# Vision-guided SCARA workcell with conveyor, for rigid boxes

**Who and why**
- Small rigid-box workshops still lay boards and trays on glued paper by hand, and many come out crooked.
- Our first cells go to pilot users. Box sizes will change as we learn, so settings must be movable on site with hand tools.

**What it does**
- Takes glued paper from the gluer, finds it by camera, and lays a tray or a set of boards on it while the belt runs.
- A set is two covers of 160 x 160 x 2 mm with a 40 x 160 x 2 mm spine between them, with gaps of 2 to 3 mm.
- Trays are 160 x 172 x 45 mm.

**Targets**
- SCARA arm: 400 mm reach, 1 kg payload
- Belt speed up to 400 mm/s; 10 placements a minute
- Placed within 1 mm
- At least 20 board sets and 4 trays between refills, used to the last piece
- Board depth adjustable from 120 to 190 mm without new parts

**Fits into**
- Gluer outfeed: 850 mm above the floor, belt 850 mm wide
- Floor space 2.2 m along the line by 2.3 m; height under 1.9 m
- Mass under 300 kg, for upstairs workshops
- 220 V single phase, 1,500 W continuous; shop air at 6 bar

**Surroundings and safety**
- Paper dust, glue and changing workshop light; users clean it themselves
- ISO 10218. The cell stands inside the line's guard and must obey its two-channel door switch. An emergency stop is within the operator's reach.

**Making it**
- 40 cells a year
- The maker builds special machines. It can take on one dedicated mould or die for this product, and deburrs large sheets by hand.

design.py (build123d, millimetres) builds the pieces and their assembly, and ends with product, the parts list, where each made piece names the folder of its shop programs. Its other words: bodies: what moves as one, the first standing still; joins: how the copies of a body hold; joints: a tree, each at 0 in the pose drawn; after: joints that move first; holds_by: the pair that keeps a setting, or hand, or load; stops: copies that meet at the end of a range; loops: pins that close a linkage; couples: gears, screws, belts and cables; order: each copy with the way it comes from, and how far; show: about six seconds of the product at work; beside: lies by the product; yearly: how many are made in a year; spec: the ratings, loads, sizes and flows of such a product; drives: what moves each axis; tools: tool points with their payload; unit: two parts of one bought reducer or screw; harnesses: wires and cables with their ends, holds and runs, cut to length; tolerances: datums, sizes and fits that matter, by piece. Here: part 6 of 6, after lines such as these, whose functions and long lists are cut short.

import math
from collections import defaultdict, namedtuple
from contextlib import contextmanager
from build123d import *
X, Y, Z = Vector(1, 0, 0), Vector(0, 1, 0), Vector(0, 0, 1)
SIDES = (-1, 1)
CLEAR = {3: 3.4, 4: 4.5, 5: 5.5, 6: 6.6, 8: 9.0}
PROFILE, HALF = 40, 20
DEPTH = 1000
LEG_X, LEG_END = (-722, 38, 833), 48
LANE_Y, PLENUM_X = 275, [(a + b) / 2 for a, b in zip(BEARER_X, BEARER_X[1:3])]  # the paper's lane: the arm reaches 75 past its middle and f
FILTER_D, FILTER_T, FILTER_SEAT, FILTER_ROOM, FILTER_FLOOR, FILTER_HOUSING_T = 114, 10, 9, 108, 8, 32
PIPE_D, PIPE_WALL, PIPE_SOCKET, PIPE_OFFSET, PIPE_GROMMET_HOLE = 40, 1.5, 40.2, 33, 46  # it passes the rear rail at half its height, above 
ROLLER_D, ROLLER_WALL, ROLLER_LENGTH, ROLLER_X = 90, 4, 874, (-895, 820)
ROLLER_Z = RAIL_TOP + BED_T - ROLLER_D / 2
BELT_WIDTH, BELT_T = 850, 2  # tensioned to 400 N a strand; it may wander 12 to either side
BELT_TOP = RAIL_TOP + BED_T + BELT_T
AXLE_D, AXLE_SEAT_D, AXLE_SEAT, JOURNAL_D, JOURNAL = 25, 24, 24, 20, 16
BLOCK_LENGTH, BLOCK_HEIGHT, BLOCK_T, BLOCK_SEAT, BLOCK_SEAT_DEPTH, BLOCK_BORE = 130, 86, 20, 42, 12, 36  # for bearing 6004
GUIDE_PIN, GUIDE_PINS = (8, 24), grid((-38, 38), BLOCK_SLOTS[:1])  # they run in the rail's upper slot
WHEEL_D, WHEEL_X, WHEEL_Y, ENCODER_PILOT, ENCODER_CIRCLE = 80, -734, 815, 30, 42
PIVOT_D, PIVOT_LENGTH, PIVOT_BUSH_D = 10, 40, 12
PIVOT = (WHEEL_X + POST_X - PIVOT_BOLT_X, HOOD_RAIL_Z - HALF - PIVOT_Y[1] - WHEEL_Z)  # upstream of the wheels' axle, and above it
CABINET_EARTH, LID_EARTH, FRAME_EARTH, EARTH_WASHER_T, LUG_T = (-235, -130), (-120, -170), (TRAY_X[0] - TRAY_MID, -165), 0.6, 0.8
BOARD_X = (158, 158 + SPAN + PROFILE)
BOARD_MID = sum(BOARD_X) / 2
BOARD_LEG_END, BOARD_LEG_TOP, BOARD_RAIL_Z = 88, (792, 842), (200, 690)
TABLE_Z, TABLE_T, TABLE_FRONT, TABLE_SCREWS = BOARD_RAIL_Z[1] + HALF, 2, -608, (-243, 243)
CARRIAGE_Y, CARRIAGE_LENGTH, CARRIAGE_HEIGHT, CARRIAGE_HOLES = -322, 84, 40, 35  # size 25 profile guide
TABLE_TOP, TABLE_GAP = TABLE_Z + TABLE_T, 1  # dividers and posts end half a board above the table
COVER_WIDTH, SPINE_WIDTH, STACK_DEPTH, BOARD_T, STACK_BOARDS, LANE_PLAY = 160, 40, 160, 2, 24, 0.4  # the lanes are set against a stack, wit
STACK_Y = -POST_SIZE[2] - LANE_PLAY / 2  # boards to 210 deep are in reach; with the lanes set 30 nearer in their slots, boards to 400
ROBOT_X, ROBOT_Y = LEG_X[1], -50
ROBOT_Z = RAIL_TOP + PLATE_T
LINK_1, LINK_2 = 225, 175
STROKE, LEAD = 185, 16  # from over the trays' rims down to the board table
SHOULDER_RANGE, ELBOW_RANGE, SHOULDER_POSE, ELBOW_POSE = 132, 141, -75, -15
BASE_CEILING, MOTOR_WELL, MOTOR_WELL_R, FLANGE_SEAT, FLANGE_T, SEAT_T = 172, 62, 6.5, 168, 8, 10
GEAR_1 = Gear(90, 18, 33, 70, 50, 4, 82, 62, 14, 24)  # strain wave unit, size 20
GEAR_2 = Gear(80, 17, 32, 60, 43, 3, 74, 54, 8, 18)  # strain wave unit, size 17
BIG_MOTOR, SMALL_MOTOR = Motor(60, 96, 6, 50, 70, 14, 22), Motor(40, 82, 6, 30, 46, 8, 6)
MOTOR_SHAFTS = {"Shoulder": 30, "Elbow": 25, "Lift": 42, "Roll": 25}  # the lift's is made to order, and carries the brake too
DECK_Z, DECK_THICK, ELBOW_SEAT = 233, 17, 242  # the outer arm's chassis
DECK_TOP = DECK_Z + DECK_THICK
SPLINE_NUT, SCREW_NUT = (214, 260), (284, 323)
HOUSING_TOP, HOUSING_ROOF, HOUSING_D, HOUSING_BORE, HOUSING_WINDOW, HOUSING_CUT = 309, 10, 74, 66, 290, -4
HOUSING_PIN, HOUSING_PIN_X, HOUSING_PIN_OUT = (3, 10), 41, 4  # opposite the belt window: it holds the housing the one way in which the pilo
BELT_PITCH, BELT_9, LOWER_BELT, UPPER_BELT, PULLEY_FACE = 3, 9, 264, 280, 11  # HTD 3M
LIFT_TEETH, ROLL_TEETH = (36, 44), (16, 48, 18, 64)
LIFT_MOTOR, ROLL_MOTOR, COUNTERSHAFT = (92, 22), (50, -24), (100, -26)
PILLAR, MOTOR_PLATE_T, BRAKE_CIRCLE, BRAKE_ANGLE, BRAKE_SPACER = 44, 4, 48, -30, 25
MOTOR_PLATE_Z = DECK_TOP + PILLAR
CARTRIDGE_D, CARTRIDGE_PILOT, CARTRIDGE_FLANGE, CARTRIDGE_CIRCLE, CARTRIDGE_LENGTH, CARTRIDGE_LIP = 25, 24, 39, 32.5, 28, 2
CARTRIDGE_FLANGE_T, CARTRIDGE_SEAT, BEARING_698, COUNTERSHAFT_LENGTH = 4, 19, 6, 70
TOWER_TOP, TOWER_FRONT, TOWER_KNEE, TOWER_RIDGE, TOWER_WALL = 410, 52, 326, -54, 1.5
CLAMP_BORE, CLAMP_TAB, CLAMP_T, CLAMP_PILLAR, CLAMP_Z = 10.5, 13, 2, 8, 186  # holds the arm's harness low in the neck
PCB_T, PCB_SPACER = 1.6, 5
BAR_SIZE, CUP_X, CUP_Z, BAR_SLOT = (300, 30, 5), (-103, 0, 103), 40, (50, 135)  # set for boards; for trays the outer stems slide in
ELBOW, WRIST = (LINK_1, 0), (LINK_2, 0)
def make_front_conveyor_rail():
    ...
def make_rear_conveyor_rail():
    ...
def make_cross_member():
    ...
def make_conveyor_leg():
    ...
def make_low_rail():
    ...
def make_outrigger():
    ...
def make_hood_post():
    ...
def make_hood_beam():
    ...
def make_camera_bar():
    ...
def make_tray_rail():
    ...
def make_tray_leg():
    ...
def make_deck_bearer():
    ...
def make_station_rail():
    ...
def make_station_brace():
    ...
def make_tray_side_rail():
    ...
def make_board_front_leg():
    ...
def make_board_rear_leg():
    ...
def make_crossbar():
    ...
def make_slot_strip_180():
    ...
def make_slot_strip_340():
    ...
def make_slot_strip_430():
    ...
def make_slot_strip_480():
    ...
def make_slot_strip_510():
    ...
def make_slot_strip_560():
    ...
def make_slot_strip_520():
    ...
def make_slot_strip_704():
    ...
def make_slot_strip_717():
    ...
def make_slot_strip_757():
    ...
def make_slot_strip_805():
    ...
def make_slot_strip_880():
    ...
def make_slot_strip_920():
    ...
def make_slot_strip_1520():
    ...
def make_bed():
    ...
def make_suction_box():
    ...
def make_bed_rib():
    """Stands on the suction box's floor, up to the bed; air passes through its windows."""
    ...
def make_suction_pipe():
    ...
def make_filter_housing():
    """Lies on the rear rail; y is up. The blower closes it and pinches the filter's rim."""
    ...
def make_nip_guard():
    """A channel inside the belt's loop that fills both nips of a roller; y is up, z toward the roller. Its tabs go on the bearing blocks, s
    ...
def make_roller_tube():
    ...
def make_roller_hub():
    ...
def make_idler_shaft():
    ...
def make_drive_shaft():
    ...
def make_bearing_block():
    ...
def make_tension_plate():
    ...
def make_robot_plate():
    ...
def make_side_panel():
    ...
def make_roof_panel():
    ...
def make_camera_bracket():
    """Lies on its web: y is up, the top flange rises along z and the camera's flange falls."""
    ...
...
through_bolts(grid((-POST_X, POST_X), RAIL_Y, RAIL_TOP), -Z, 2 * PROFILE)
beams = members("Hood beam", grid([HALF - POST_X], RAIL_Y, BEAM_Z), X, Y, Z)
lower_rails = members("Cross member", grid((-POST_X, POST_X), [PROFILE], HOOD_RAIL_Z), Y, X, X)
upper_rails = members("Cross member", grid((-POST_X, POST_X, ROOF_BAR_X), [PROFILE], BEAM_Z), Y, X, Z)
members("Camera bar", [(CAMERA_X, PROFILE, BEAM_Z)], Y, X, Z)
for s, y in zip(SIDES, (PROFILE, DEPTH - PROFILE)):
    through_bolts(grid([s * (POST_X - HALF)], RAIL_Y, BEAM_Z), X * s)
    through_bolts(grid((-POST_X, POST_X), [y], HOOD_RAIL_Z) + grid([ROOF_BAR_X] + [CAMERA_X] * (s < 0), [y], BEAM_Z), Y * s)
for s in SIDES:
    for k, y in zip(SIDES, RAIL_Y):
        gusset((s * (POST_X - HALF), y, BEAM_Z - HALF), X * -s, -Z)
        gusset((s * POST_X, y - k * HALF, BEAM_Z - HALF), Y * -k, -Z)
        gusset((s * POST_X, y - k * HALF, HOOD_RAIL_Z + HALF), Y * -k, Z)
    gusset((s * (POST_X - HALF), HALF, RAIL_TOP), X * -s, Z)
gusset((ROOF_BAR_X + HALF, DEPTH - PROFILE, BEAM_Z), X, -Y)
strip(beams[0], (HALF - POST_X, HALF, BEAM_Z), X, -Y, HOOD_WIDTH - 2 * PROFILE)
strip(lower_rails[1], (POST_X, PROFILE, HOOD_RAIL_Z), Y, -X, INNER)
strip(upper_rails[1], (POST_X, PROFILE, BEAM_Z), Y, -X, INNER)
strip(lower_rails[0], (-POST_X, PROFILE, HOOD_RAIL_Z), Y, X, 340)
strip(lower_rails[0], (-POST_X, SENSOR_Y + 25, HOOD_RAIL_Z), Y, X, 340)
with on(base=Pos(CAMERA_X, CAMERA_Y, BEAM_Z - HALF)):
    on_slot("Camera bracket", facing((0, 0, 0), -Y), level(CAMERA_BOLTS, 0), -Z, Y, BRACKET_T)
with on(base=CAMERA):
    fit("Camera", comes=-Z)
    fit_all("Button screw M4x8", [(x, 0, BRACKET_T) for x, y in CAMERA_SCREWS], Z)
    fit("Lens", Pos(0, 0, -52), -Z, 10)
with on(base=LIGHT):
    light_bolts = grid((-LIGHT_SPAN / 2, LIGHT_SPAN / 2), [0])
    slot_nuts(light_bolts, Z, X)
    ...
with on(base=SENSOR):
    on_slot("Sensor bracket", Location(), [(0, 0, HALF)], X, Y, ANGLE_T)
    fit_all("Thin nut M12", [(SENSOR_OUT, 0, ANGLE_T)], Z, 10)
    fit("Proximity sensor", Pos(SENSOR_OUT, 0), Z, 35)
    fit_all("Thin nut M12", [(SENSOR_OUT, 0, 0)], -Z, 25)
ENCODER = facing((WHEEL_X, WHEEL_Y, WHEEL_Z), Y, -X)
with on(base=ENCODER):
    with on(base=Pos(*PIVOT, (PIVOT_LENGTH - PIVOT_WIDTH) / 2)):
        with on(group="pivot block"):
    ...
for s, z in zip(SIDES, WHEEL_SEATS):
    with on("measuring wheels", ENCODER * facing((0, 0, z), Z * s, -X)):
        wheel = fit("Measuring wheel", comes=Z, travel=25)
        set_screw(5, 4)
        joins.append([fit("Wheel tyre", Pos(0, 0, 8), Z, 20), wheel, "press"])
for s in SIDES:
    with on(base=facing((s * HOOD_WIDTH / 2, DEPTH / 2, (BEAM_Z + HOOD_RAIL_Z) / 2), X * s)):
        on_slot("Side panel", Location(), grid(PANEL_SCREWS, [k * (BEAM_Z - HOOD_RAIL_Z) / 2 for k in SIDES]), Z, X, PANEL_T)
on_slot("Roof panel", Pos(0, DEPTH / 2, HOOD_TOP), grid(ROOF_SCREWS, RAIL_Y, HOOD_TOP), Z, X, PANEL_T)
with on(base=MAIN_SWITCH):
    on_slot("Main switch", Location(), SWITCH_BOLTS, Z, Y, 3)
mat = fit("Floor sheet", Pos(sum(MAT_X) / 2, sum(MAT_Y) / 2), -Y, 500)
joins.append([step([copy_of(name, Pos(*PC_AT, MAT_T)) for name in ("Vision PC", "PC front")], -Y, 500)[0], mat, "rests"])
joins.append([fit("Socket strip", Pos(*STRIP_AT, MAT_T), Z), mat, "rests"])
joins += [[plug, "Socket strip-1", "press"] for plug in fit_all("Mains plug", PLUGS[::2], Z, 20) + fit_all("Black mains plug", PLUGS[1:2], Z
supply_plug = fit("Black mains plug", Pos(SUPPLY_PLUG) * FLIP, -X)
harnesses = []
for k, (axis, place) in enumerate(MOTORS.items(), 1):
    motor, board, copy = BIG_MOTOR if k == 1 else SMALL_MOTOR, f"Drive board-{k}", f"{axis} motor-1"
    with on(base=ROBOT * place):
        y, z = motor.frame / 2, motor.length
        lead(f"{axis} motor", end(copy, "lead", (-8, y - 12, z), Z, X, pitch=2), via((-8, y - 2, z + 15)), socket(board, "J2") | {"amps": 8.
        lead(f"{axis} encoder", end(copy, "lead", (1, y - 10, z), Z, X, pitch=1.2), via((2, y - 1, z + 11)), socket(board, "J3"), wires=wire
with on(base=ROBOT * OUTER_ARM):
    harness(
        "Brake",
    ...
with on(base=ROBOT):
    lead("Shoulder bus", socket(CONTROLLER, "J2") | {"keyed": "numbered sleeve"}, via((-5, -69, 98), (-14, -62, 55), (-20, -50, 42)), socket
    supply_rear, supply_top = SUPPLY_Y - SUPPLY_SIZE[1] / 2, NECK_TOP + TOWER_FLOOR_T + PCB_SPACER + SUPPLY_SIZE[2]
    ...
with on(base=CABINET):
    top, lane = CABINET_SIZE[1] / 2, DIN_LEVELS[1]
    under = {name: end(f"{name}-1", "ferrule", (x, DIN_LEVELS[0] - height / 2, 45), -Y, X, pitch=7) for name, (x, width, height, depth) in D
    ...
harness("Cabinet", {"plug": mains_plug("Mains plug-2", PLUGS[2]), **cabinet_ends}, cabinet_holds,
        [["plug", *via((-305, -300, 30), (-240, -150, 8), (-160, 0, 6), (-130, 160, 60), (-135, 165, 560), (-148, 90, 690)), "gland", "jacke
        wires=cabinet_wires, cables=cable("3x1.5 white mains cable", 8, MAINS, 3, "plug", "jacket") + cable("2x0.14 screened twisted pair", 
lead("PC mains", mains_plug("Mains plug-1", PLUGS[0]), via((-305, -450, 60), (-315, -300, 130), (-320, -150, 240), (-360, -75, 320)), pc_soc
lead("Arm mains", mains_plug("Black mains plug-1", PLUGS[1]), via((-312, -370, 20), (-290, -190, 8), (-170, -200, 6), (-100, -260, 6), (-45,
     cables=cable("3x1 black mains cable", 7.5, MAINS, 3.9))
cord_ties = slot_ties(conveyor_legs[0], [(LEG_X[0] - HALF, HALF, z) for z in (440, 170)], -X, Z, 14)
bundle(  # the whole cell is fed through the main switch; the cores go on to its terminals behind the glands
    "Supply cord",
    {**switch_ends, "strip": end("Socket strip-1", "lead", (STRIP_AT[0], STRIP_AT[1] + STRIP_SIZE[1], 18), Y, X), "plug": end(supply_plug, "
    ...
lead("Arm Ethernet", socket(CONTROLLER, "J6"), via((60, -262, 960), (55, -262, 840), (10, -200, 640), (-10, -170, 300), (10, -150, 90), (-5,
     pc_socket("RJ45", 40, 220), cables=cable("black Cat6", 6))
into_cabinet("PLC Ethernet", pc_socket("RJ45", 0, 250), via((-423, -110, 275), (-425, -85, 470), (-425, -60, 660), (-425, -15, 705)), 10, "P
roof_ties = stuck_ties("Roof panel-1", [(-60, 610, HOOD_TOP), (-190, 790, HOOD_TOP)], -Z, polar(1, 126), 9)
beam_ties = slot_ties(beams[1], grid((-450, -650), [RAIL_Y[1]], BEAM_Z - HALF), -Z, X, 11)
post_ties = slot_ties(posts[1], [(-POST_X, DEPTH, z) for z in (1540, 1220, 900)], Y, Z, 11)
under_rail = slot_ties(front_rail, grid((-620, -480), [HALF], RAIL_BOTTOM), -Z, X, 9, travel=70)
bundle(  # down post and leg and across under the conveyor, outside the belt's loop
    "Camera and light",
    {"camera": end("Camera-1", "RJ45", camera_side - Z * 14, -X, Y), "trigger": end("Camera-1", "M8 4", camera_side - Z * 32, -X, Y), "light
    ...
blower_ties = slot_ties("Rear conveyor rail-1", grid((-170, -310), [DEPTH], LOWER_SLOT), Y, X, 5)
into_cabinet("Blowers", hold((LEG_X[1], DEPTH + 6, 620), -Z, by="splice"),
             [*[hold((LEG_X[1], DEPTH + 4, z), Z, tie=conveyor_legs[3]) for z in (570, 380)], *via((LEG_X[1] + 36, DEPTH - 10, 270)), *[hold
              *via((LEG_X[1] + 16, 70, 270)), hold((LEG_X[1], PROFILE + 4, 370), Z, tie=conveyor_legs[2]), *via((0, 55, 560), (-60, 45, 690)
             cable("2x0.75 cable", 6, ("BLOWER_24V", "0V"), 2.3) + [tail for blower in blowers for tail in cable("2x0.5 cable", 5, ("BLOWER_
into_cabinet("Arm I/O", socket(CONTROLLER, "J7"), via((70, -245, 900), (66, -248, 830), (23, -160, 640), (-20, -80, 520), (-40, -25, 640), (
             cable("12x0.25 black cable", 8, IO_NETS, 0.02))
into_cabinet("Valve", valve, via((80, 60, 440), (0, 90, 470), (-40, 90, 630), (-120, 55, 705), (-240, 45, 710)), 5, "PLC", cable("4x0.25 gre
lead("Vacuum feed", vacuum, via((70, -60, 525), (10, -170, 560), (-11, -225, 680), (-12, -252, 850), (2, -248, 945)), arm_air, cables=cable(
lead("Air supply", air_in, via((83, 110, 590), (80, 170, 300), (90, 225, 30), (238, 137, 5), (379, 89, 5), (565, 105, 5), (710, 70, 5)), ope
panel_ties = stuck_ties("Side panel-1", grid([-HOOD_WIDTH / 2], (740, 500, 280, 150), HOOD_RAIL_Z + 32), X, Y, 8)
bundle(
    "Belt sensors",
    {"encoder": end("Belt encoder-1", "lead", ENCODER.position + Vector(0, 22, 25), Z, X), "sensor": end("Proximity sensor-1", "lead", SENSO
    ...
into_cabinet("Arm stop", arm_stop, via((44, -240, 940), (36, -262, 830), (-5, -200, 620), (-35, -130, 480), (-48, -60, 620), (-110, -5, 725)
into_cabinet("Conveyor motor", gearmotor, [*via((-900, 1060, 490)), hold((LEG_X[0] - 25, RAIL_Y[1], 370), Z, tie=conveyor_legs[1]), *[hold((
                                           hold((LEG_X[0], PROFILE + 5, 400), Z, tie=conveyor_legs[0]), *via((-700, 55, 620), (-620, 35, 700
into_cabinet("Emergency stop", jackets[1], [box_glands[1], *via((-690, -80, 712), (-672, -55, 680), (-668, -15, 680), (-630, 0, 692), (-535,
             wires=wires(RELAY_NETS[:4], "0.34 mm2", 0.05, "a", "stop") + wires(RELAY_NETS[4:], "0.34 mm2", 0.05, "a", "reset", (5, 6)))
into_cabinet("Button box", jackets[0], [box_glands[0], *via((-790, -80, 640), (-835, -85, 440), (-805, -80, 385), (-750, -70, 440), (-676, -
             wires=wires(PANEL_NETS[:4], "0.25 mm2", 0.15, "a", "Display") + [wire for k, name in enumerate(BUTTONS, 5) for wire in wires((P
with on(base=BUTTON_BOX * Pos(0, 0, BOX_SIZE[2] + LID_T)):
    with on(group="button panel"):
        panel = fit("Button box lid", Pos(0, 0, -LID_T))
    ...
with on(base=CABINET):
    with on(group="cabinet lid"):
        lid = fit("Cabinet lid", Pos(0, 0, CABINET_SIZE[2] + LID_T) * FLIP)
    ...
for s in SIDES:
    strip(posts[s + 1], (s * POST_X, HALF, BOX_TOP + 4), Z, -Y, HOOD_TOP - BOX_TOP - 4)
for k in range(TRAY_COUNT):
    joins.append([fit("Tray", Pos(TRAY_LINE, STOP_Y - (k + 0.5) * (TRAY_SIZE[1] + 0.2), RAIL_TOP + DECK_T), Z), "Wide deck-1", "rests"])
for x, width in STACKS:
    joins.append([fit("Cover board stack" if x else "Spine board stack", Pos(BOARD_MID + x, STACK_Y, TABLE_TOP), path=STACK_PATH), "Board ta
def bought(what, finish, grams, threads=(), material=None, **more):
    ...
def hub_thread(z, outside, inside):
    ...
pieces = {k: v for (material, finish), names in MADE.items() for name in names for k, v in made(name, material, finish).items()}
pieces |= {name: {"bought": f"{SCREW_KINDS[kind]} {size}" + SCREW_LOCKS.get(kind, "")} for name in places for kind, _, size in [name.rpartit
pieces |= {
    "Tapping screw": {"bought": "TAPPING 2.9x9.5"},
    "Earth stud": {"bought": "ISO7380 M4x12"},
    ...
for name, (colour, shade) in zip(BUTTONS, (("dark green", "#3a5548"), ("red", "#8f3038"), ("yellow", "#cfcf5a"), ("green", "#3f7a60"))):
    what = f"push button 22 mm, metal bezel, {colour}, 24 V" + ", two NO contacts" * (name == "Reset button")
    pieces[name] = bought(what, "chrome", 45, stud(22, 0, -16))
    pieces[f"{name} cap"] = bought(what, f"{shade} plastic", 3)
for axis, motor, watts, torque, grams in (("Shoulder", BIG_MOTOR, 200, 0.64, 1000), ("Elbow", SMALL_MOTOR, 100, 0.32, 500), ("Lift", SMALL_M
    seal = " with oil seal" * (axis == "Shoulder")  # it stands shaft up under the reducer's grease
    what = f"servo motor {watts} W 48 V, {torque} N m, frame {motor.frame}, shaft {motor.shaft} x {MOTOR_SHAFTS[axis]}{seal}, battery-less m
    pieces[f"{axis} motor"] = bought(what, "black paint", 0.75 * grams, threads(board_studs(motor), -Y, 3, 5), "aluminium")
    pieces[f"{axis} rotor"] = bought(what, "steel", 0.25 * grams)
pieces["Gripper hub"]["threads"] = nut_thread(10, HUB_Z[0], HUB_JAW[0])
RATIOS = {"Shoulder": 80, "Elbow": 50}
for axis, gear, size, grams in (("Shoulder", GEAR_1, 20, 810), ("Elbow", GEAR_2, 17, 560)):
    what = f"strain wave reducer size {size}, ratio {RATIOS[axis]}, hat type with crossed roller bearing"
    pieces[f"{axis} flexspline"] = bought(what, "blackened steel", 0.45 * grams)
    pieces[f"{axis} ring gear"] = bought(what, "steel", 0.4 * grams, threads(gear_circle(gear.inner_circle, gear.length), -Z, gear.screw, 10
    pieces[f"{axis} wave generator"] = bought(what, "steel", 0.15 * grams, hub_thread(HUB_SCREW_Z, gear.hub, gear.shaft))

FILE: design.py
for name, teeth in (("Lift motor", LIFT_TEETH[0]), ("Roll motor", ROLL_TEETH[0]), ("Large countershaft", ROLL_TEETH[1]), ("Small countershaft", ROLL_TEETH[2])):
    pieces[f"{name} pulley"] = bought(f"timing pulley HTD 3M, {teeth} teeth, bore 8", "aluminium", teeth, hub_thread(PULLEY_HUB_SCREW, 18, 8), "aluminium")
for name, ((x0, y0, d0), (x1, y1, d1)) in BELTS.items():
    span = math.hypot(x1 - x0, y1 - y0)
    length = BELT_PITCH * round((2 * span + math.pi * (d0 + d1 + 1.5) / 2 + (d1 - d0) ** 2 / (4 * span)) / BELT_PITCH)
    pieces[name] = bought(f"toothed belt HTD {length}-3M, {BELT_9} wide", "black rubber", 7, material="rubber")


def copies(name, piece):
    return [place * piece for place in places[name]]


if __name__ == "__main__":
    assembly = Compound(children=[
        *copies("Front conveyor rail", make_front_conveyor_rail()),  # Front conveyor rail
        *copies("Rear conveyor rail", make_rear_conveyor_rail()),  # Rear conveyor rail
        *copies("Cross member", make_cross_member()),  # Cross member
        *copies("Conveyor leg", make_conveyor_leg()),  # Conveyor leg
        *copies("Low rail", make_low_rail()),  # Low rail
        *copies("Outrigger", make_outrigger()),  # Outrigger
        *copies("Hood post", make_hood_post()),  # Hood post
        *copies("Hood beam", make_hood_beam()),  # Hood beam
        *copies("Camera bar", make_camera_bar()),  # Camera bar
        *copies("Tray rail", make_tray_rail()),  # Tray rail
        *copies("Tray leg", make_tray_leg()),  # Tray leg
        *copies("Deck bearer", make_deck_bearer()),  # Deck bearer
        *copies("Station rail", make_station_rail()),  # Station rail
        *copies("Station brace", make_station_brace()),  # Station brace
        *copies("Tray side rail", make_tray_side_rail()),  # Tray side rail
        *copies("Board front leg", make_board_front_leg()),  # Board front leg
        *copies("Board rear leg", make_board_rear_leg()),  # Board rear leg
        *copies("Crossbar", make_crossbar()),  # Crossbar
        *copies("Slot strip 717", make_slot_strip_717()),  # Slot strip 717
        *copies("Slot strip 180", make_slot_strip_180()),  # Slot strip 180
        *copies("Slot strip 757", make_slot_strip_757()),  # Slot strip 757
        *copies("Slot strip 510", make_slot_strip_510()),  # Slot strip 510
        *copies("Slot strip 560", make_slot_strip_560()),  # Slot strip 560
        *copies("Slot strip 480", make_slot_strip_480()),  # Slot strip 480
        *copies("Slot strip 880", make_slot_strip_880()),  # Slot strip 880
        *copies("Slot strip 704", make_slot_strip_704()),  # Slot strip 704
        *copies("Slot strip 430", make_slot_strip_430()),  # Slot strip 430
        *copies("Slot strip 520", make_slot_strip_520()),  # Slot strip 520
        *copies("Slot strip 1520", make_slot_strip_1520()),  # Slot strip 1520
        *copies("Slot strip 920", make_slot_strip_920()),  # Slot strip 920
        *copies("Slot strip 340", make_slot_strip_340()),  # Slot strip 340
        *copies("Slot strip 805", make_slot_strip_805()),  # Slot strip 805
        *copies("Bearing block", make_bearing_block()),  # Bearing block
        *copies("Robot plate", make_robot_plate()),  # Robot plate
        *copies("Saddle", make_saddle()),  # Saddle
        *copies("Motor flange", make_motor_flange()),  # Motor flange
        *copies("Joint cap", make_joint_cap()),  # Joint cap
        *copies("Nut housing", make_nut_housing()),  # Nut housing
        *copies("Screw nut pulley", make_screw_nut_pulley()),  # Screw nut pulley
        *copies("Spline nut pulley", make_spline_nut_pulley()),  # Spline nut pulley
        *copies("Bearing cartridge", make_bearing_cartridge()),  # Bearing cartridge
        *copies("Gripper hub", make_gripper_hub()),  # Gripper hub
        *copies("Gripper bar", make_gripper_bar()),  # Gripper bar
        *copies("Side panel", make_side_panel()),  # Side panel
        *copies("Roof panel", make_roof_panel()),  # Roof panel
        *copies("Camera bracket", make_camera_bracket()),  # Camera bracket
        *copies("Encoder arm", make_encoder_arm()),  # Encoder arm
        *copies("Pivot block", make_pivot_block()),  # Pivot block
        *copies("Motor pedestal", make_motor_pedestal()),  # Motor pedestal
        *copies("Harness anchor", make_harness_anchor()),  # Harness anchor
        *copies("Narrow deck", make_narrow_deck()),  # Narrow deck
        *copies("Wide deck", make_wide_deck()),  # Wide deck
        *copies("Tray guide", make_tray_guide()),  # Tray guide
        *copies("Tray stop", make_tray_stop()),  # Tray stop
        *copies("Board table", make_board_table()),  # Board table
        *copies("Divider", make_divider()),  # Divider
        *copies("Upright", make_upright()),  # Upright
        *copies("Mirrored upright", make_mirrored_upright()),  # Mirrored upright
        *copies("Hanger", make_hanger()),  # Hanger

        *copies("Hanger shoe", make_hanger_shoe()),  # Hanger shoe
        *copies("Stop post", make_stop_post()),  # Stop post
        *copies("Post fin", make_post_fin()),  # Post fin
        *copies("Front stop", make_front_stop()),  # Front stop
        *copies("Light bracket", make_light_bracket()),  # Light bracket
        *copies("Sensor bracket", make_sensor_bracket()),  # Sensor bracket
        *copies("Button box lid", make_button_box_lid()),  # Button box lid
        *copies("Connector plate", make_connector_plate()),  # Connector plate
        *copies("Bed", make_bed()),  # Bed
        *copies("Suction box", make_suction_box()),  # Suction box
        *copies("Bed rib", make_bed_rib()),  # Bed rib
        *copies("Suction pipe", make_suction_pipe()),  # Suction pipe
        *copies("Filter housing", make_filter_housing()),  # Filter housing
        *copies("Nip guard", make_nip_guard()),  # Nip guard
        *copies("Tower floor", make_tower_floor()),  # Tower floor
        *copies("Board carrier", make_board_carrier()),  # Board carrier
        *copies("Harness stay", make_harness_stay()),  # Harness stay
        *copies("Roller tube", make_roller_tube()),  # Roller tube
        *copies("Roller hub", make_roller_hub()),  # Roller hub
        *copies("Idler shaft", make_idler_shaft()),  # Idler shaft
        *copies("Drive shaft", make_drive_shaft()),  # Drive shaft
        *copies("Tension plate", make_tension_plate()),  # Tension plate
        *copies("Lift motor plate", make_lift_motor_plate()),  # Lift motor plate
        *copies("Roll motor plate", make_roll_motor_plate()),  # Roll motor plate
        *copies("Countershaft", make_countershaft()),  # Countershaft
        *copies("Bearing spacer", make_bearing_spacer()),  # Bearing spacer
        *copies("Button box", make_button_box()),  # Button box
        *copies("Box corner post", make_box_corner_post()),  # Box corner post
        *copies("Floor sheet", make_floor_sheet()),  # Floor sheet
        *copies("Cabinet", make_cabinet()),  # Cabinet
        *copies("Cabinet lid", make_cabinet_lid()),  # Cabinet lid
        *copies("Window pane", make_window_pane()),  # Window pane
        *copies("User plate", make_user_plate()),  # User plate
        *copies("Tower hatch", make_tower_hatch()),  # Tower hatch
        *copies("Base", make_base()),  # Base
        *copies("Inner arm", make_inner_arm()),  # Inner arm
        *copies("Outer arm", make_outer_arm()),  # Outer arm
        *copies("Outer cover", make_outer_cover()),  # Outer cover
        *copies("Tower cover", make_tower_cover()),  # Tower cover
        *copies("Tower side", make_tower_side()),  # Tower side
        *copies("Mirrored tower side", make_mirrored_tower_side()),  # Mirrored tower side
        *copies("Controller board", make_controller_board()),  # Controller board
        *copies("Drive board", make_drive_board()),  # Drive board
        *copies("Button screw M8x50", make_screw("ISO7380", 8, 50)),  # Button screw M8x50
        *copies("Cap screw M6x30", make_screw("ISO4762", 6, 30)),  # Cap screw M6x30
        *copies("Cap screw M6x25", make_screw("ISO4762", 6, 25)),  # Cap screw M6x25
        *copies("Cap screw M6x40", make_screw("ISO4762", 6, 40)),  # Cap screw M6x40
        *copies("Button screw M6x30", make_screw("ISO7380", 6, 30)),  # Button screw M6x30
        *copies("Button screw M4x10", make_screw("ISO7380", 4, 10)),  # Button screw M4x10
        *copies("Button screw M4x16", make_screw("ISO7380", 4, 16)),  # Button screw M4x16
        *copies("Button screw M3x6", make_screw("ISO7380", 3, 6)),  # Button screw M3x6
        *copies("Button screw M3x20", make_screw("ISO7380", 3, 20)),  # Button screw M3x20
        *copies("Cap screw M8x90", make_screw("ISO4762", 8, 90)),  # Cap screw M8x90
        *copies("Cap screw M8x25", make_screw("ISO4762", 8, 25)),  # Cap screw M8x25
        *copies("Button screw M6x12", make_screw("ISO7380", 6, 12)),  # Button screw M6x12
        *copies("Cap screw M6x20", make_screw("ISO4762", 6, 20)),  # Cap screw M6x20
        *copies("Countersunk screw M4x12", make_screw("ISO10642", 4, 12)),  # Countersunk screw M4x12
        *copies("Button screw M4x8", make_screw("ISO7380", 4, 8)),  # Button screw M4x8
        *copies("Cap screw M6x16", make_screw("ISO4762", 6, 16)),  # Cap screw M6x16
        *copies("Cap screw M6x12", make_screw("ISO4762", 6, 12)),  # Cap screw M6x12
        *copies("Cap screw M4x12", make_screw("ISO4762", 4, 12)),  # Cap screw M4x12
        *copies("Set screw M4x5", make_screw("ISO4026", 4, 5)),  # Set screw M4x5
        *copies("Cap screw M4x35", make_screw("ISO4762", 4, 35)),  # Cap screw M4x35
        *copies("Button screw M3x5", make_screw("ISO7380", 3, 5)),  # Button screw M3x5
        *copies("Cap screw M3x8", make_screw("ISO4762", 3, 8)),  # Cap screw M3x8
        *copies("Cap screw M3x22", make_screw("ISO4762", 3, 22)),  # Cap screw M3x22
        *copies("Cap screw M3x12", make_screw("ISO4762", 3, 12)),  # Cap screw M3x12
        *copies("Cap screw M4x16", make_screw("ISO4762", 4, 16)),  # Cap screw M4x16
        *copies("Cap screw M4x10", make_screw("ISO4762", 4, 10)),  # Cap screw M4x10
        *copies("Cap screw M4x8", make_screw("ISO4762", 4, 8)),  # Cap screw M4x8
        *copies("Cap screw M3x25", make_screw("ISO4762", 3, 25)),  # Cap screw M3x25
        *copies("Countersunk screw M3x8", make_screw("ISO10642", 3, 8)),  # Countersunk screw M3x8
        *copies("Button screw M3x8", make_screw("ISO7380", 3, 8)),  # Button screw M3x8
        *copies("Cover screw M3x16", make_screw("ISO4762", 3, 16)),  # Cover screw M3x16
        *copies("Cover screw M3x12", make_screw("ISO4762", 3, 12)),  # Cover screw M3x12
        *copies("Cap screw M5x16", make_screw("ISO4762", 5, 16)),  # Cap screw M5x16
        *copies("Cap screw M5x30", make_screw("ISO4762", 5, 30)),  # Cap screw M5x30
        *copies("Tapping screw", make_tapping_screw()),  # Tapping screw
        *copies("Earth stud", make_screw("ISO7380", 4, 12)),  # Earth stud
        *copies("Earth lock washer", make_ring(8, 4.3, EARTH_WASHER_T)),  # Earth lock washer
        *copies("Clinch nut", make_clinch_nut()),  # Clinch nut
        *copies("Circlip", make_circlip()),  # Circlip
        *copies("Nut M3", make_nut(3)),  # Nut M3
        *copies("Nut M4", make_nut(4)),  # Nut M4
        *copies("Nut M8", make_nut(8)),  # Nut M8
        *copies("Thin nut M10", make_nut(10)),  # Thin nut M10
        *copies("Thin nut M12", make_nut(12)),  # Thin nut M12
        *copies("O-ring", make_o_ring()),  # O-ring
        *copies("Roller bearing inner ring", make_ring(27, JOURNAL_D, BLOCK_SEAT_DEPTH)),  # Roller bearing inner ring
        *copies("Roller bearing outer ring", make_ring(BLOCK_SEAT, 27.2, BLOCK_SEAT_DEPTH)),  # Roller bearing outer ring
        *copies("Countershaft bearing inner ring", make_ring(11.5, 8, BEARING_698)),  # Countershaft bearing inner ring
        *copies("Countershaft bearing outer ring", make_ring(CARTRIDGE_SEAT, 11.7, BEARING_698)),  # Countershaft bearing outer ring
        *copies("Lock nut M16", make_nut(16)),  # Lock nut M16
        *copies("Lock nut M22", make_nut(22)),  # Lock nut M22
        *copies("Lock nut M32", make_nut(32)),  # Lock nut M32
        *copies("Hammer nut M4", make_hammer_nut(4)),  # Hammer nut M4
        *copies("Hammer nut M6", make_hammer_nut(6)),  # Hammer nut M6
        *copies("Gusset", make_gusset()),  # Gusset
        *copies("Levelling foot", make_foot(LEG_END)),  # Levelling foot
        *copies("Tall levelling foot", make_foot(BOARD_LEG_END)),  # Tall levelling foot
        *copies("End cap", make_end_cap()),  # End cap
        *copies("Conveyor belt", make_belt([(x, 0, ROLLER_D) for x in ROLLER_X], BELT_T, BELT_WIDTH)),  # Conveyor belt
        *copies("Key", make_key()),  # Key
        *copies("Gearmotor", make_gearmotor()),  # Gearmotor
        *copies("Gearmotor shaft", make_gearmotor_shaft()),  # Gearmotor shaft
        *copies("Torque arm bush", make_torque_bush()),  # Torque arm bush
        *copies("Shaft end washer", make_ring(22, CLEAR[6], 2)),  # Shaft end washer
        *copies("Guide pin", make_pin(*GUIDE_PIN)),  # Guide pin
        *copies("Housing dowel", make_pin(*HOUSING_PIN)),  # Housing dowel
        *copies("Suction blower", make_blower()),  # Suction blower
        *copies("Filter pad", make_panel_unit([(FILTER_D, 0), (FILTER_D, FILTER_T)])),  # Filter pad
        *copies("Pipe grommet", make_fitting(PIPE_GROMMET, PIPE_D - 0.6)),  # Pipe grommet
        *copies("Box seal", make_box_seal()),  # Box seal
        *copies("Pivot screw", make_shoulder_screw()),  # Pivot screw
        *copies("Pivot bush", make_fitting(PIVOT_BUSH, PIVOT_D + 0.06)),  # Pivot bush
        *copies("Blind grommet", make_panel_unit(BLIND_GROMMET)),  # Blind grommet
        *copies("Tension knob", make_knob(50, 8, 70)),  # Tension knob
        *copies("Camera", make_camera()),  # Camera
        *copies("Lens", make_lens()),  # Lens
        *copies("Light bar", make_light_bar()),  # Light bar
        *copies("Belt encoder", make_encoder()),  # Belt encoder
        *copies("Belt encoder shaft", make_encoder_shaft()),  # Belt encoder shaft
        *copies("Measuring wheel", make_measuring_wheel()),  # Measuring wheel
        *copies("Wheel tyre", make_ring(WHEEL_D, 66, WHEEL_WIDTH)),  # Wheel tyre
        *copies("Proximity sensor", make_proximity_sensor()),  # Proximity sensor
        *copies("Power button", make_panel_unit(PUSH_BUTTON)),  # Power button
        *copies("Stop button", make_panel_unit(PUSH_BUTTON)),  # Stop button
        *copies("Reset button", make_panel_unit(PUSH_BUTTON)),  # Reset button
        *copies("Start button", make_panel_unit(PUSH_BUTTON)),  # Start button
        *copies("Emergency stop button", make_panel_unit(PUSH_BUTTON)),  # Emergency stop button
        *copies("Power button cap", make_panel_unit(BUTTON_CAP)),  # Power button cap
        *copies("Stop button cap", make_panel_unit(BUTTON_CAP)),  # Stop button cap
        *copies("Reset button cap", make_panel_unit(BUTTON_CAP)),  # Reset button cap
        *copies("Start button cap", make_panel_unit(BUTTON_CAP)),  # Start button cap
        *copies("Emergency stop button cap", make_panel_unit(MUSHROOM_HEAD)),  # Emergency stop button cap
        *copies("Display", make_display()),  # Display
        *copies("Display screen", make_display_screen()),  # Display screen
        *copies("Small cable gland", make_fitting(GLAND, 6.2)),  # Small cable gland
        *copies("Cable gland", make_fitting(GLAND, 8.2)),  # Cable gland
        *copies("DIN rail", make_din_rail()),  # DIN rail
        *copies("Main switch", make_main_switch()),  # Main switch
        *copies("Blower contactor", make_din_unit(*DIN_UNITS["Blower contactor"][1:])),  # Blower contactor
        *copies("Strobe controller", make_din_unit(*DIN_UNITS["Strobe controller"][1:])),  # Strobe controller
        *copies("Cell supply", make_din_unit(*DIN_UNITS["Cell supply"][1:])),  # Cell supply
        *copies("PLC", make_din_unit(*DIN_UNITS["PLC"][1:])),  # PLC
        *copies("Safety relay", make_din_unit(*DIN_UNITS["Safety relay"][1:])),  # Safety relay
        *copies("Inverter", make_din_unit(*DIN_UNITS["Inverter"][1:])),  # Inverter
        *copies("Terminal block", make_din_unit(60, 56, 45)),  # Terminal block
        *copies("Vision PC", make_vision_pc()),  # Vision PC
        *copies("PC front", make_pc_front()),  # PC front
        *copies("Socket strip", make_socket_strip()),  # Socket strip
        *copies("Mains plug", make_mains_plug()),  # Mains plug
        *copies("Black mains plug", make_mains_plug()),  # Black mains plug
        *copies("Air unit", make_air_unit()),  # Air unit
        *copies("Tray", make_tray()),  # Tray
        *copies("Cover board stack", make_stack(COVER_WIDTH)),  # Cover board stack
        *copies("Spine board stack", make_stack(SPINE_WIDTH)),  # Spine board stack
        *copies("Guide rail", make_guide_rail()),  # Guide rail
        *copies("Carriage", make_carriage()),  # Carriage
        *copies("Rail clamp", make_rail_clamp()),  # Rail clamp
        *copies("Thumb screw", make_thumb_screw()),  # Thumb screw
        *copies("Rail buffer", make_buffer(LARGE_BUFFER_D)),  # Rail buffer
        *copies("Shoulder buffer", make_buffer(LARGE_BUFFER_D)),  # Shoulder buffer
        *copies("Stop buffer", make_buffer(BUFFER_D)),  # Stop buffer
        *copies("Board spacer", make_pillar(3, PCB_SPACER, 3.5)),  # Board spacer
        *copies("Brake pillar", make_pillar(3, BRAKE_SPACER, 3.5)),  # Brake pillar
        *copies("Motor pillar", make_pillar(4, PILLAR, 6.5)),  # Motor pillar
        *copies("Shaft", make_shaft()),  # Shaft
        *copies("Nut bearing", make_nut_bearing()),  # Nut bearing
        *copies("Spline nut", make_ball_nut(DECK_Z - SPLINE_NUT[1], DECK_Z - SPLINE_NUT[0])),  # Spline nut
        *copies("Screw nut", make_ball_nut(SCREW_NUT[0] - HOUSING_TOP, SCREW_NUT[1] - HOUSING_TOP)),  # Screw nut
        *copies("Upper stop collar", make_collar(*UPPER_COLLAR)),  # Upper stop collar
        *copies("Lower stop collar", make_collar(*LOWER_COLLAR)),  # Lower stop collar
        *copies("Brake", make_brake()),  # Brake
        *copies("Brake hub", make_brake_hub()),  # Brake hub
        *copies("Arm supply", make_arm_supply()),  # Arm supply
        *copies("Braking resistor", make_braking_resistor()),  # Braking resistor
        *copies("Thermal cut-out", make_thermal_cutout()),  # Thermal cut-out
        *copies("Tower fan", make_tower_fan()),  # Tower fan
        *copies("Harness clamp", make_harness_clamp()),  # Harness clamp
        *copies("Clamp pillar", make_pillar(4, CLAMP_PILLAR, 6.5)),  # Clamp pillar
        *copies("Mains inlet", make_mains_inlet()),  # Mains inlet
        *copies("Conduit fitting", make_conduit_fitting()),  # Conduit fitting
        *copies("Conduit swivel", make_conduit_swivel()),  # Conduit swivel
        *copies("Conduit", make_conduit()),  # Conduit
        *copies("Slot tie mount", make_slot_tie_mount()),  # Slot tie mount
        *copies("Status lamp", make_panel_unit(STATUS_LAMP)),  # Status lamp
        *copies("Brake release button", make_panel_unit(RELEASE_SWITCH)),  # Brake release button
        *copies("Warning sign", make_warning_sign()),  # Warning sign
        *copies("Air bulkhead", make_fitting(BULKHEAD, 6)),  # Air bulkhead
        *copies("Air elbow", make_air_elbow()),  # Air elbow
        *copies("Tie mount", make_tie_mount()),  # Tie mount
        *copies("Stop socket", make_panel_unit(STOP_SOCKET)),  # Stop socket
        *copies("Pendant socket", make_panel_unit(PENDANT_SOCKET)),  # Pendant socket
        *copies("Bypass plug", make_bypass_plug()),  # Bypass plug
        *copies("Cup stem", make_cup_stem()),  # Cup stem
        *copies("Suction cup", make_suction_cup()),  # Suction cup
        *copies("Shoulder motor", make_motor(BIG_MOTOR)),  # Shoulder motor
        *copies("Shoulder rotor", make_rotor(BIG_MOTOR, MOTOR_SHAFTS["Shoulder"])),  # Shoulder rotor
        *copies("Elbow motor", make_motor(SMALL_MOTOR)),  # Elbow motor
        *copies("Elbow rotor", make_rotor(SMALL_MOTOR, MOTOR_SHAFTS["Elbow"])),  # Elbow rotor
        *copies("Lift motor", make_motor(SMALL_MOTOR)),  # Lift motor
        *copies("Lift rotor", make_rotor(SMALL_MOTOR, MOTOR_SHAFTS["Lift"])),  # Lift rotor
        *copies("Roll motor", make_motor(SMALL_MOTOR)),  # Roll motor
        *copies("Roll rotor", make_rotor(SMALL_MOTOR, MOTOR_SHAFTS["Roll"])),  # Roll rotor
        *copies("Shoulder flexspline", make_flexspline(GEAR_1)),  # Shoulder flexspline
        *copies("Shoulder ring gear", make_ring_gear(GEAR_1)),  # Shoulder ring gear
        *copies("Shoulder wave generator", make_wave_generator(GEAR_1)),  # Shoulder wave generator
        *copies("Elbow flexspline", make_flexspline(GEAR_2)),  # Elbow flexspline
        *copies("Elbow ring gear", make_ring_gear(GEAR_2)),  # Elbow ring gear
        *copies("Elbow wave generator", make_wave_generator(GEAR_2)),  # Elbow wave generator
        *copies("Lift motor pulley", make_stock_pulley(LIFT_TEETH[0])),  # Lift motor pulley
        *copies("Roll motor pulley", make_stock_pulley(ROLL_TEETH[0])),  # Roll motor pulley
        *copies("Large countershaft pulley", make_stock_pulley(ROLL_TEETH[1], MOTOR_PLATE_Z + CARTRIDGE_LIP - UPPER_BELT)),  # Large countershaft pulley
        *copies("Small countershaft pulley", make_stock_pulley(ROLL_TEETH[2])),  # Small countershaft pulley
        *copies("Lift belt", make_belt(BELTS["Lift belt"], 1.3, BELT_9)),  # Lift belt
        *copies("First roll belt", make_belt(BELTS["First roll belt"], 1.3, BELT_9)),  # First roll belt
        *copies("Second roll belt", make_belt(BELTS["Second roll belt"], 1.3, BELT_9)),  # Second roll belt
    ])

J1, J2, J3 = ROBOT.position, (ROBOT * OUTER_ARM).position, (ROBOT * OUTER_ARM * Pos(*WRIST)).position


def hinge(name, parent, child, at, axis=Z, **more):
    return {"name": name, "type": "hinge", "on": parent, "moves": child, "at": at, "axis": axis, **more}


def in_outer_arm(at, z):
    return (ROBOT * OUTER_ARM * Pos(*at, z)).position


def reach(x, y, bar, hand):
    """Joint values that bring the shaft over x, y with the gripper's bar at that angle."""
    u, v = x - ROBOT_X, y - ROBOT_Y
    bend = hand * math.acos((u * u + v * v - LINK_1**2 - LINK_2**2) / (2 * LINK_1 * LINK_2))
    swing = math.atan2(-u, v) - math.atan2(LINK_2 * math.sin(bend), LINK_1 + LINK_2 * math.cos(bend))
    shoulder, elbow = round(math.degrees(swing) - SHOULDER_POSE, 1), round(math.degrees(bend) - ELBOW_POSE, 1)
    return {"shoulder": shoulder, "elbow": elbow, "roll": round(bar - shoulder - elbow, 1)}


def down_to(z):
    return {"lift": max(z + 1 - ROBOT_Z - CUP_Z, -STROKE)}


def with_belt(moves):
    """The arm's moves (joint values, seconds), with the belt running on through all of them."""
    degrees_a_second, steps, clock = math.degrees(SHOW_SPEED / (ROLLER_D / 2 + BELT_T)), [], 0
    for move, seconds in moves:
        clock += seconds
        steps.append({"move": {**move, "belt": round(clock * degrees_a_second)}, "seconds": seconds, "steady": True})
    return steps


SHOW_SPEED, DIP_SECONDS, PLACE_X = 200, 0.45, 20  # mm a second of the belt
TRACK = [reach(PLACE_X + k * SHOW_SPEED * DIP_SECONDS, LANE_Y, 90, -1) for k in (-1, 0, 1)]
COMB_TRAVEL, OVER_STACKS = (-178, 6), reach(BOARD_MID, STACK_Y - STACK_DEPTH / 2, 0, -1)
BOARD_TOP, ENCODER_LIFT = TABLE_TOP + STACK_BOARDS * BOARD_T, 31
product = {
    "name": "SCARA robot workcell with conveyor",
    "yearly": 40,
    "pieces": pieces,

    "bodies": dict(bodies),
    "joins": joins,
    "joints": [
        hinge("shoulder", "frame", "inner arm", J1 + Z * (GEAR_1_Z + GEAR_1.ring / 2), range=[s * SHOULDER_RANGE - SHOULDER_POSE for s in SIDES]),
        hinge("elbow", "inner arm", "outer arm", J2 + Z * (ELBOW_SEAT - GEAR_2.ring / 2), range=[s * ELBOW_RANGE - ELBOW_POSE for s in SIDES]),
        hinge("roll", "outer arm", "spline nut", J3 + Z * DECK_Z, range=[-360, 360]),
        {"name": "lift", "type": "slide", "on": "spline nut", "moves": "shaft", "at": J3 + Z * DECK_Z, "axis": Z, "range": [-STROKE, 0], "after": OVER_STACKS},
        hinge("conduit", "frame", "conduit", J1 + Z * (TOWER_TOP + 3)),
        hinge("shoulder rotor", "frame", "shoulder rotor", J1 + Z * FLANGE_SEAT),
        hinge("elbow rotor", "outer arm", "elbow rotor", J2 + Z * DECK_TOP),
        hinge("screw nut", "outer arm", "screw nut", J3 + Z * HOUSING_TOP),
        hinge("lift rotor", "outer arm", "lift rotor", in_outer_arm(LIFT_MOTOR, MOTOR_Z)),
        hinge("countershaft", "outer arm", "countershaft", in_outer_arm(COUNTERSHAFT, MOTOR_Z)),
        hinge("roll rotor", "outer arm", "roll rotor", in_outer_arm(ROLL_MOTOR, MOTOR_Z)),
        hinge("belt", "frame", "drive roller", (ROLLER_X[0], DEPTH / 2, ROLLER_Z), Y),
        hinge("idler", "frame", "idler roller", (ROLLER_X[1], DEPTH / 2, ROLLER_Z), Y),
        hinge("encoder arm", "frame", "encoder arm", (ENCODER * Pos(*PIVOT, PIVOT_LENGTH / 2)).position, Y, range=[-ENCODER_LIFT, 0]),
        hinge("measuring wheels", "encoder arm", "measuring wheels", ENCODER.position, Y),
        {"name": "comb", "type": "slide", "on": "frame", "moves": "comb", "at": (BOARD_X[0], CARRIAGE_Y, TABLE_Z + HALF), "axis": Y, "range": COMB_TRAVEL, "holds_by": ["Thumb screw-1", "Guide rail-1"]},
    ],
    "stops": [
        {"joint": "encoder arm", "at": 0, "between": ["Wheel tyre-1", "Conveyor belt-1"]},
        {"joint": "encoder arm", "at": -ENCODER_LIFT, "between": ["Encoder arm-1", lower_rails[0]]},
    ],
    "loops": [{"between": ["conduit", "outer arm"], "at": J2 + Z * (TOWER_TOP + 3), "axis": Z}],
    "couples": [
        {"follows": "shoulder rotor", "drive": "shoulder", "ratio": RATIOS["Shoulder"] + 1, "between": ["Shoulder wave generator-1", "Shoulder ring gear-1"], "unit": True},
        {"follows": "elbow rotor", "drive": "elbow", "ratio": -RATIOS["Elbow"] - 1, "between": ["Elbow wave generator-1", "Elbow flexspline-1"], "unit": True},
        # the screw nut also turns one to one with roll, which keeps the shaft at its height
        {"follows": "screw nut", "drive": "lift", "ratio": -360 / LEAD, "between": ["Screw nut-1", "Shaft-1"], "unit": True},
        {"follows": "lift rotor", "drive": "screw nut", "between": ["Lift motor pulley-1", "Screw nut pulley-1"], "belt": "Lift belt-1"},
        {"follows": "countershaft", "drive": "roll", "between": ["Small countershaft pulley-1", "Spline nut pulley-1"], "belt": "Second roll belt-1"},
        {"follows": "roll rotor", "drive": "countershaft", "between": ["Roll motor pulley-1", "Large countershaft pulley-1"], "belt": "First roll belt-1"},
        {"follows": "idler", "drive": "belt", "between": ["Roller tube-2", "Roller tube-1"], "belt": "Conveyor belt-1"},
        {"follows": "measuring wheels", "drive": "belt", "between": ["Wheel tyre-2", "Roller tube-1"], "belt": "Conveyor belt-1", "crossed": True},
    ],
    "drives": [
        {"joint": "shoulder", "by": ["Shoulder motor-1", "Shoulder rotor-1"], "rated": 34, "peak": 74, "speed": 300},
        {"joint": "elbow", "by": ["Elbow motor-1", "Elbow rotor-1"], "rated": 12, "peak": 34, "speed": 530},
        {"joint": "lift", "by": ["Lift motor-1", "Lift rotor-1"], "rated": 83, "peak": 250, "speed": 1000, "brake": True, "with": "roll"},
        {"joint": "roll", "by": ["Roll motor-1", "Roll rotor-1"], "rated": 3, "peak": 5, "speed": 2600},
        {"joint": "belt", "by": ["Gearmotor-1", "Gearmotor shaft-1"], "rated": 14, "peak": 28, "speed": 550},
    ],
    "tools": [{"on": "Suction cup-2", "at": J3 + Z * CUP_Z, "payload_kg": 1}],
    "order": order,
    "harnesses": harnesses,
    "show": with_belt([
        (OVER_STACKS, 0.7),
        (down_to(BOARD_TOP), DIP_SECONDS),
        ({"lift": 0}, DIP_SECONDS),
        (TRACK[0], 1.4),
        (TRACK[1] | down_to(BELT_TOP + BOARD_T), DIP_SECONDS),
        (TRACK[2] | {"lift": 0}, DIP_SECONDS),
        ({"shoulder": 0, "elbow": 0, "roll": 0}, 1.1),
    ]),
    "beside": ["Floor sheet-1", supply_plug],
    "tolerances": {"Countershaft": {"features": [{"at": (-COUNTERSHAFT_SEAT / 2, 0, COUNTERSHAFT_LENGTH - BEARING_698 / 2), "size": "js6"}]}},
    "spec": {"grams": 245000, "volts": 220, "watts": 1500},
}
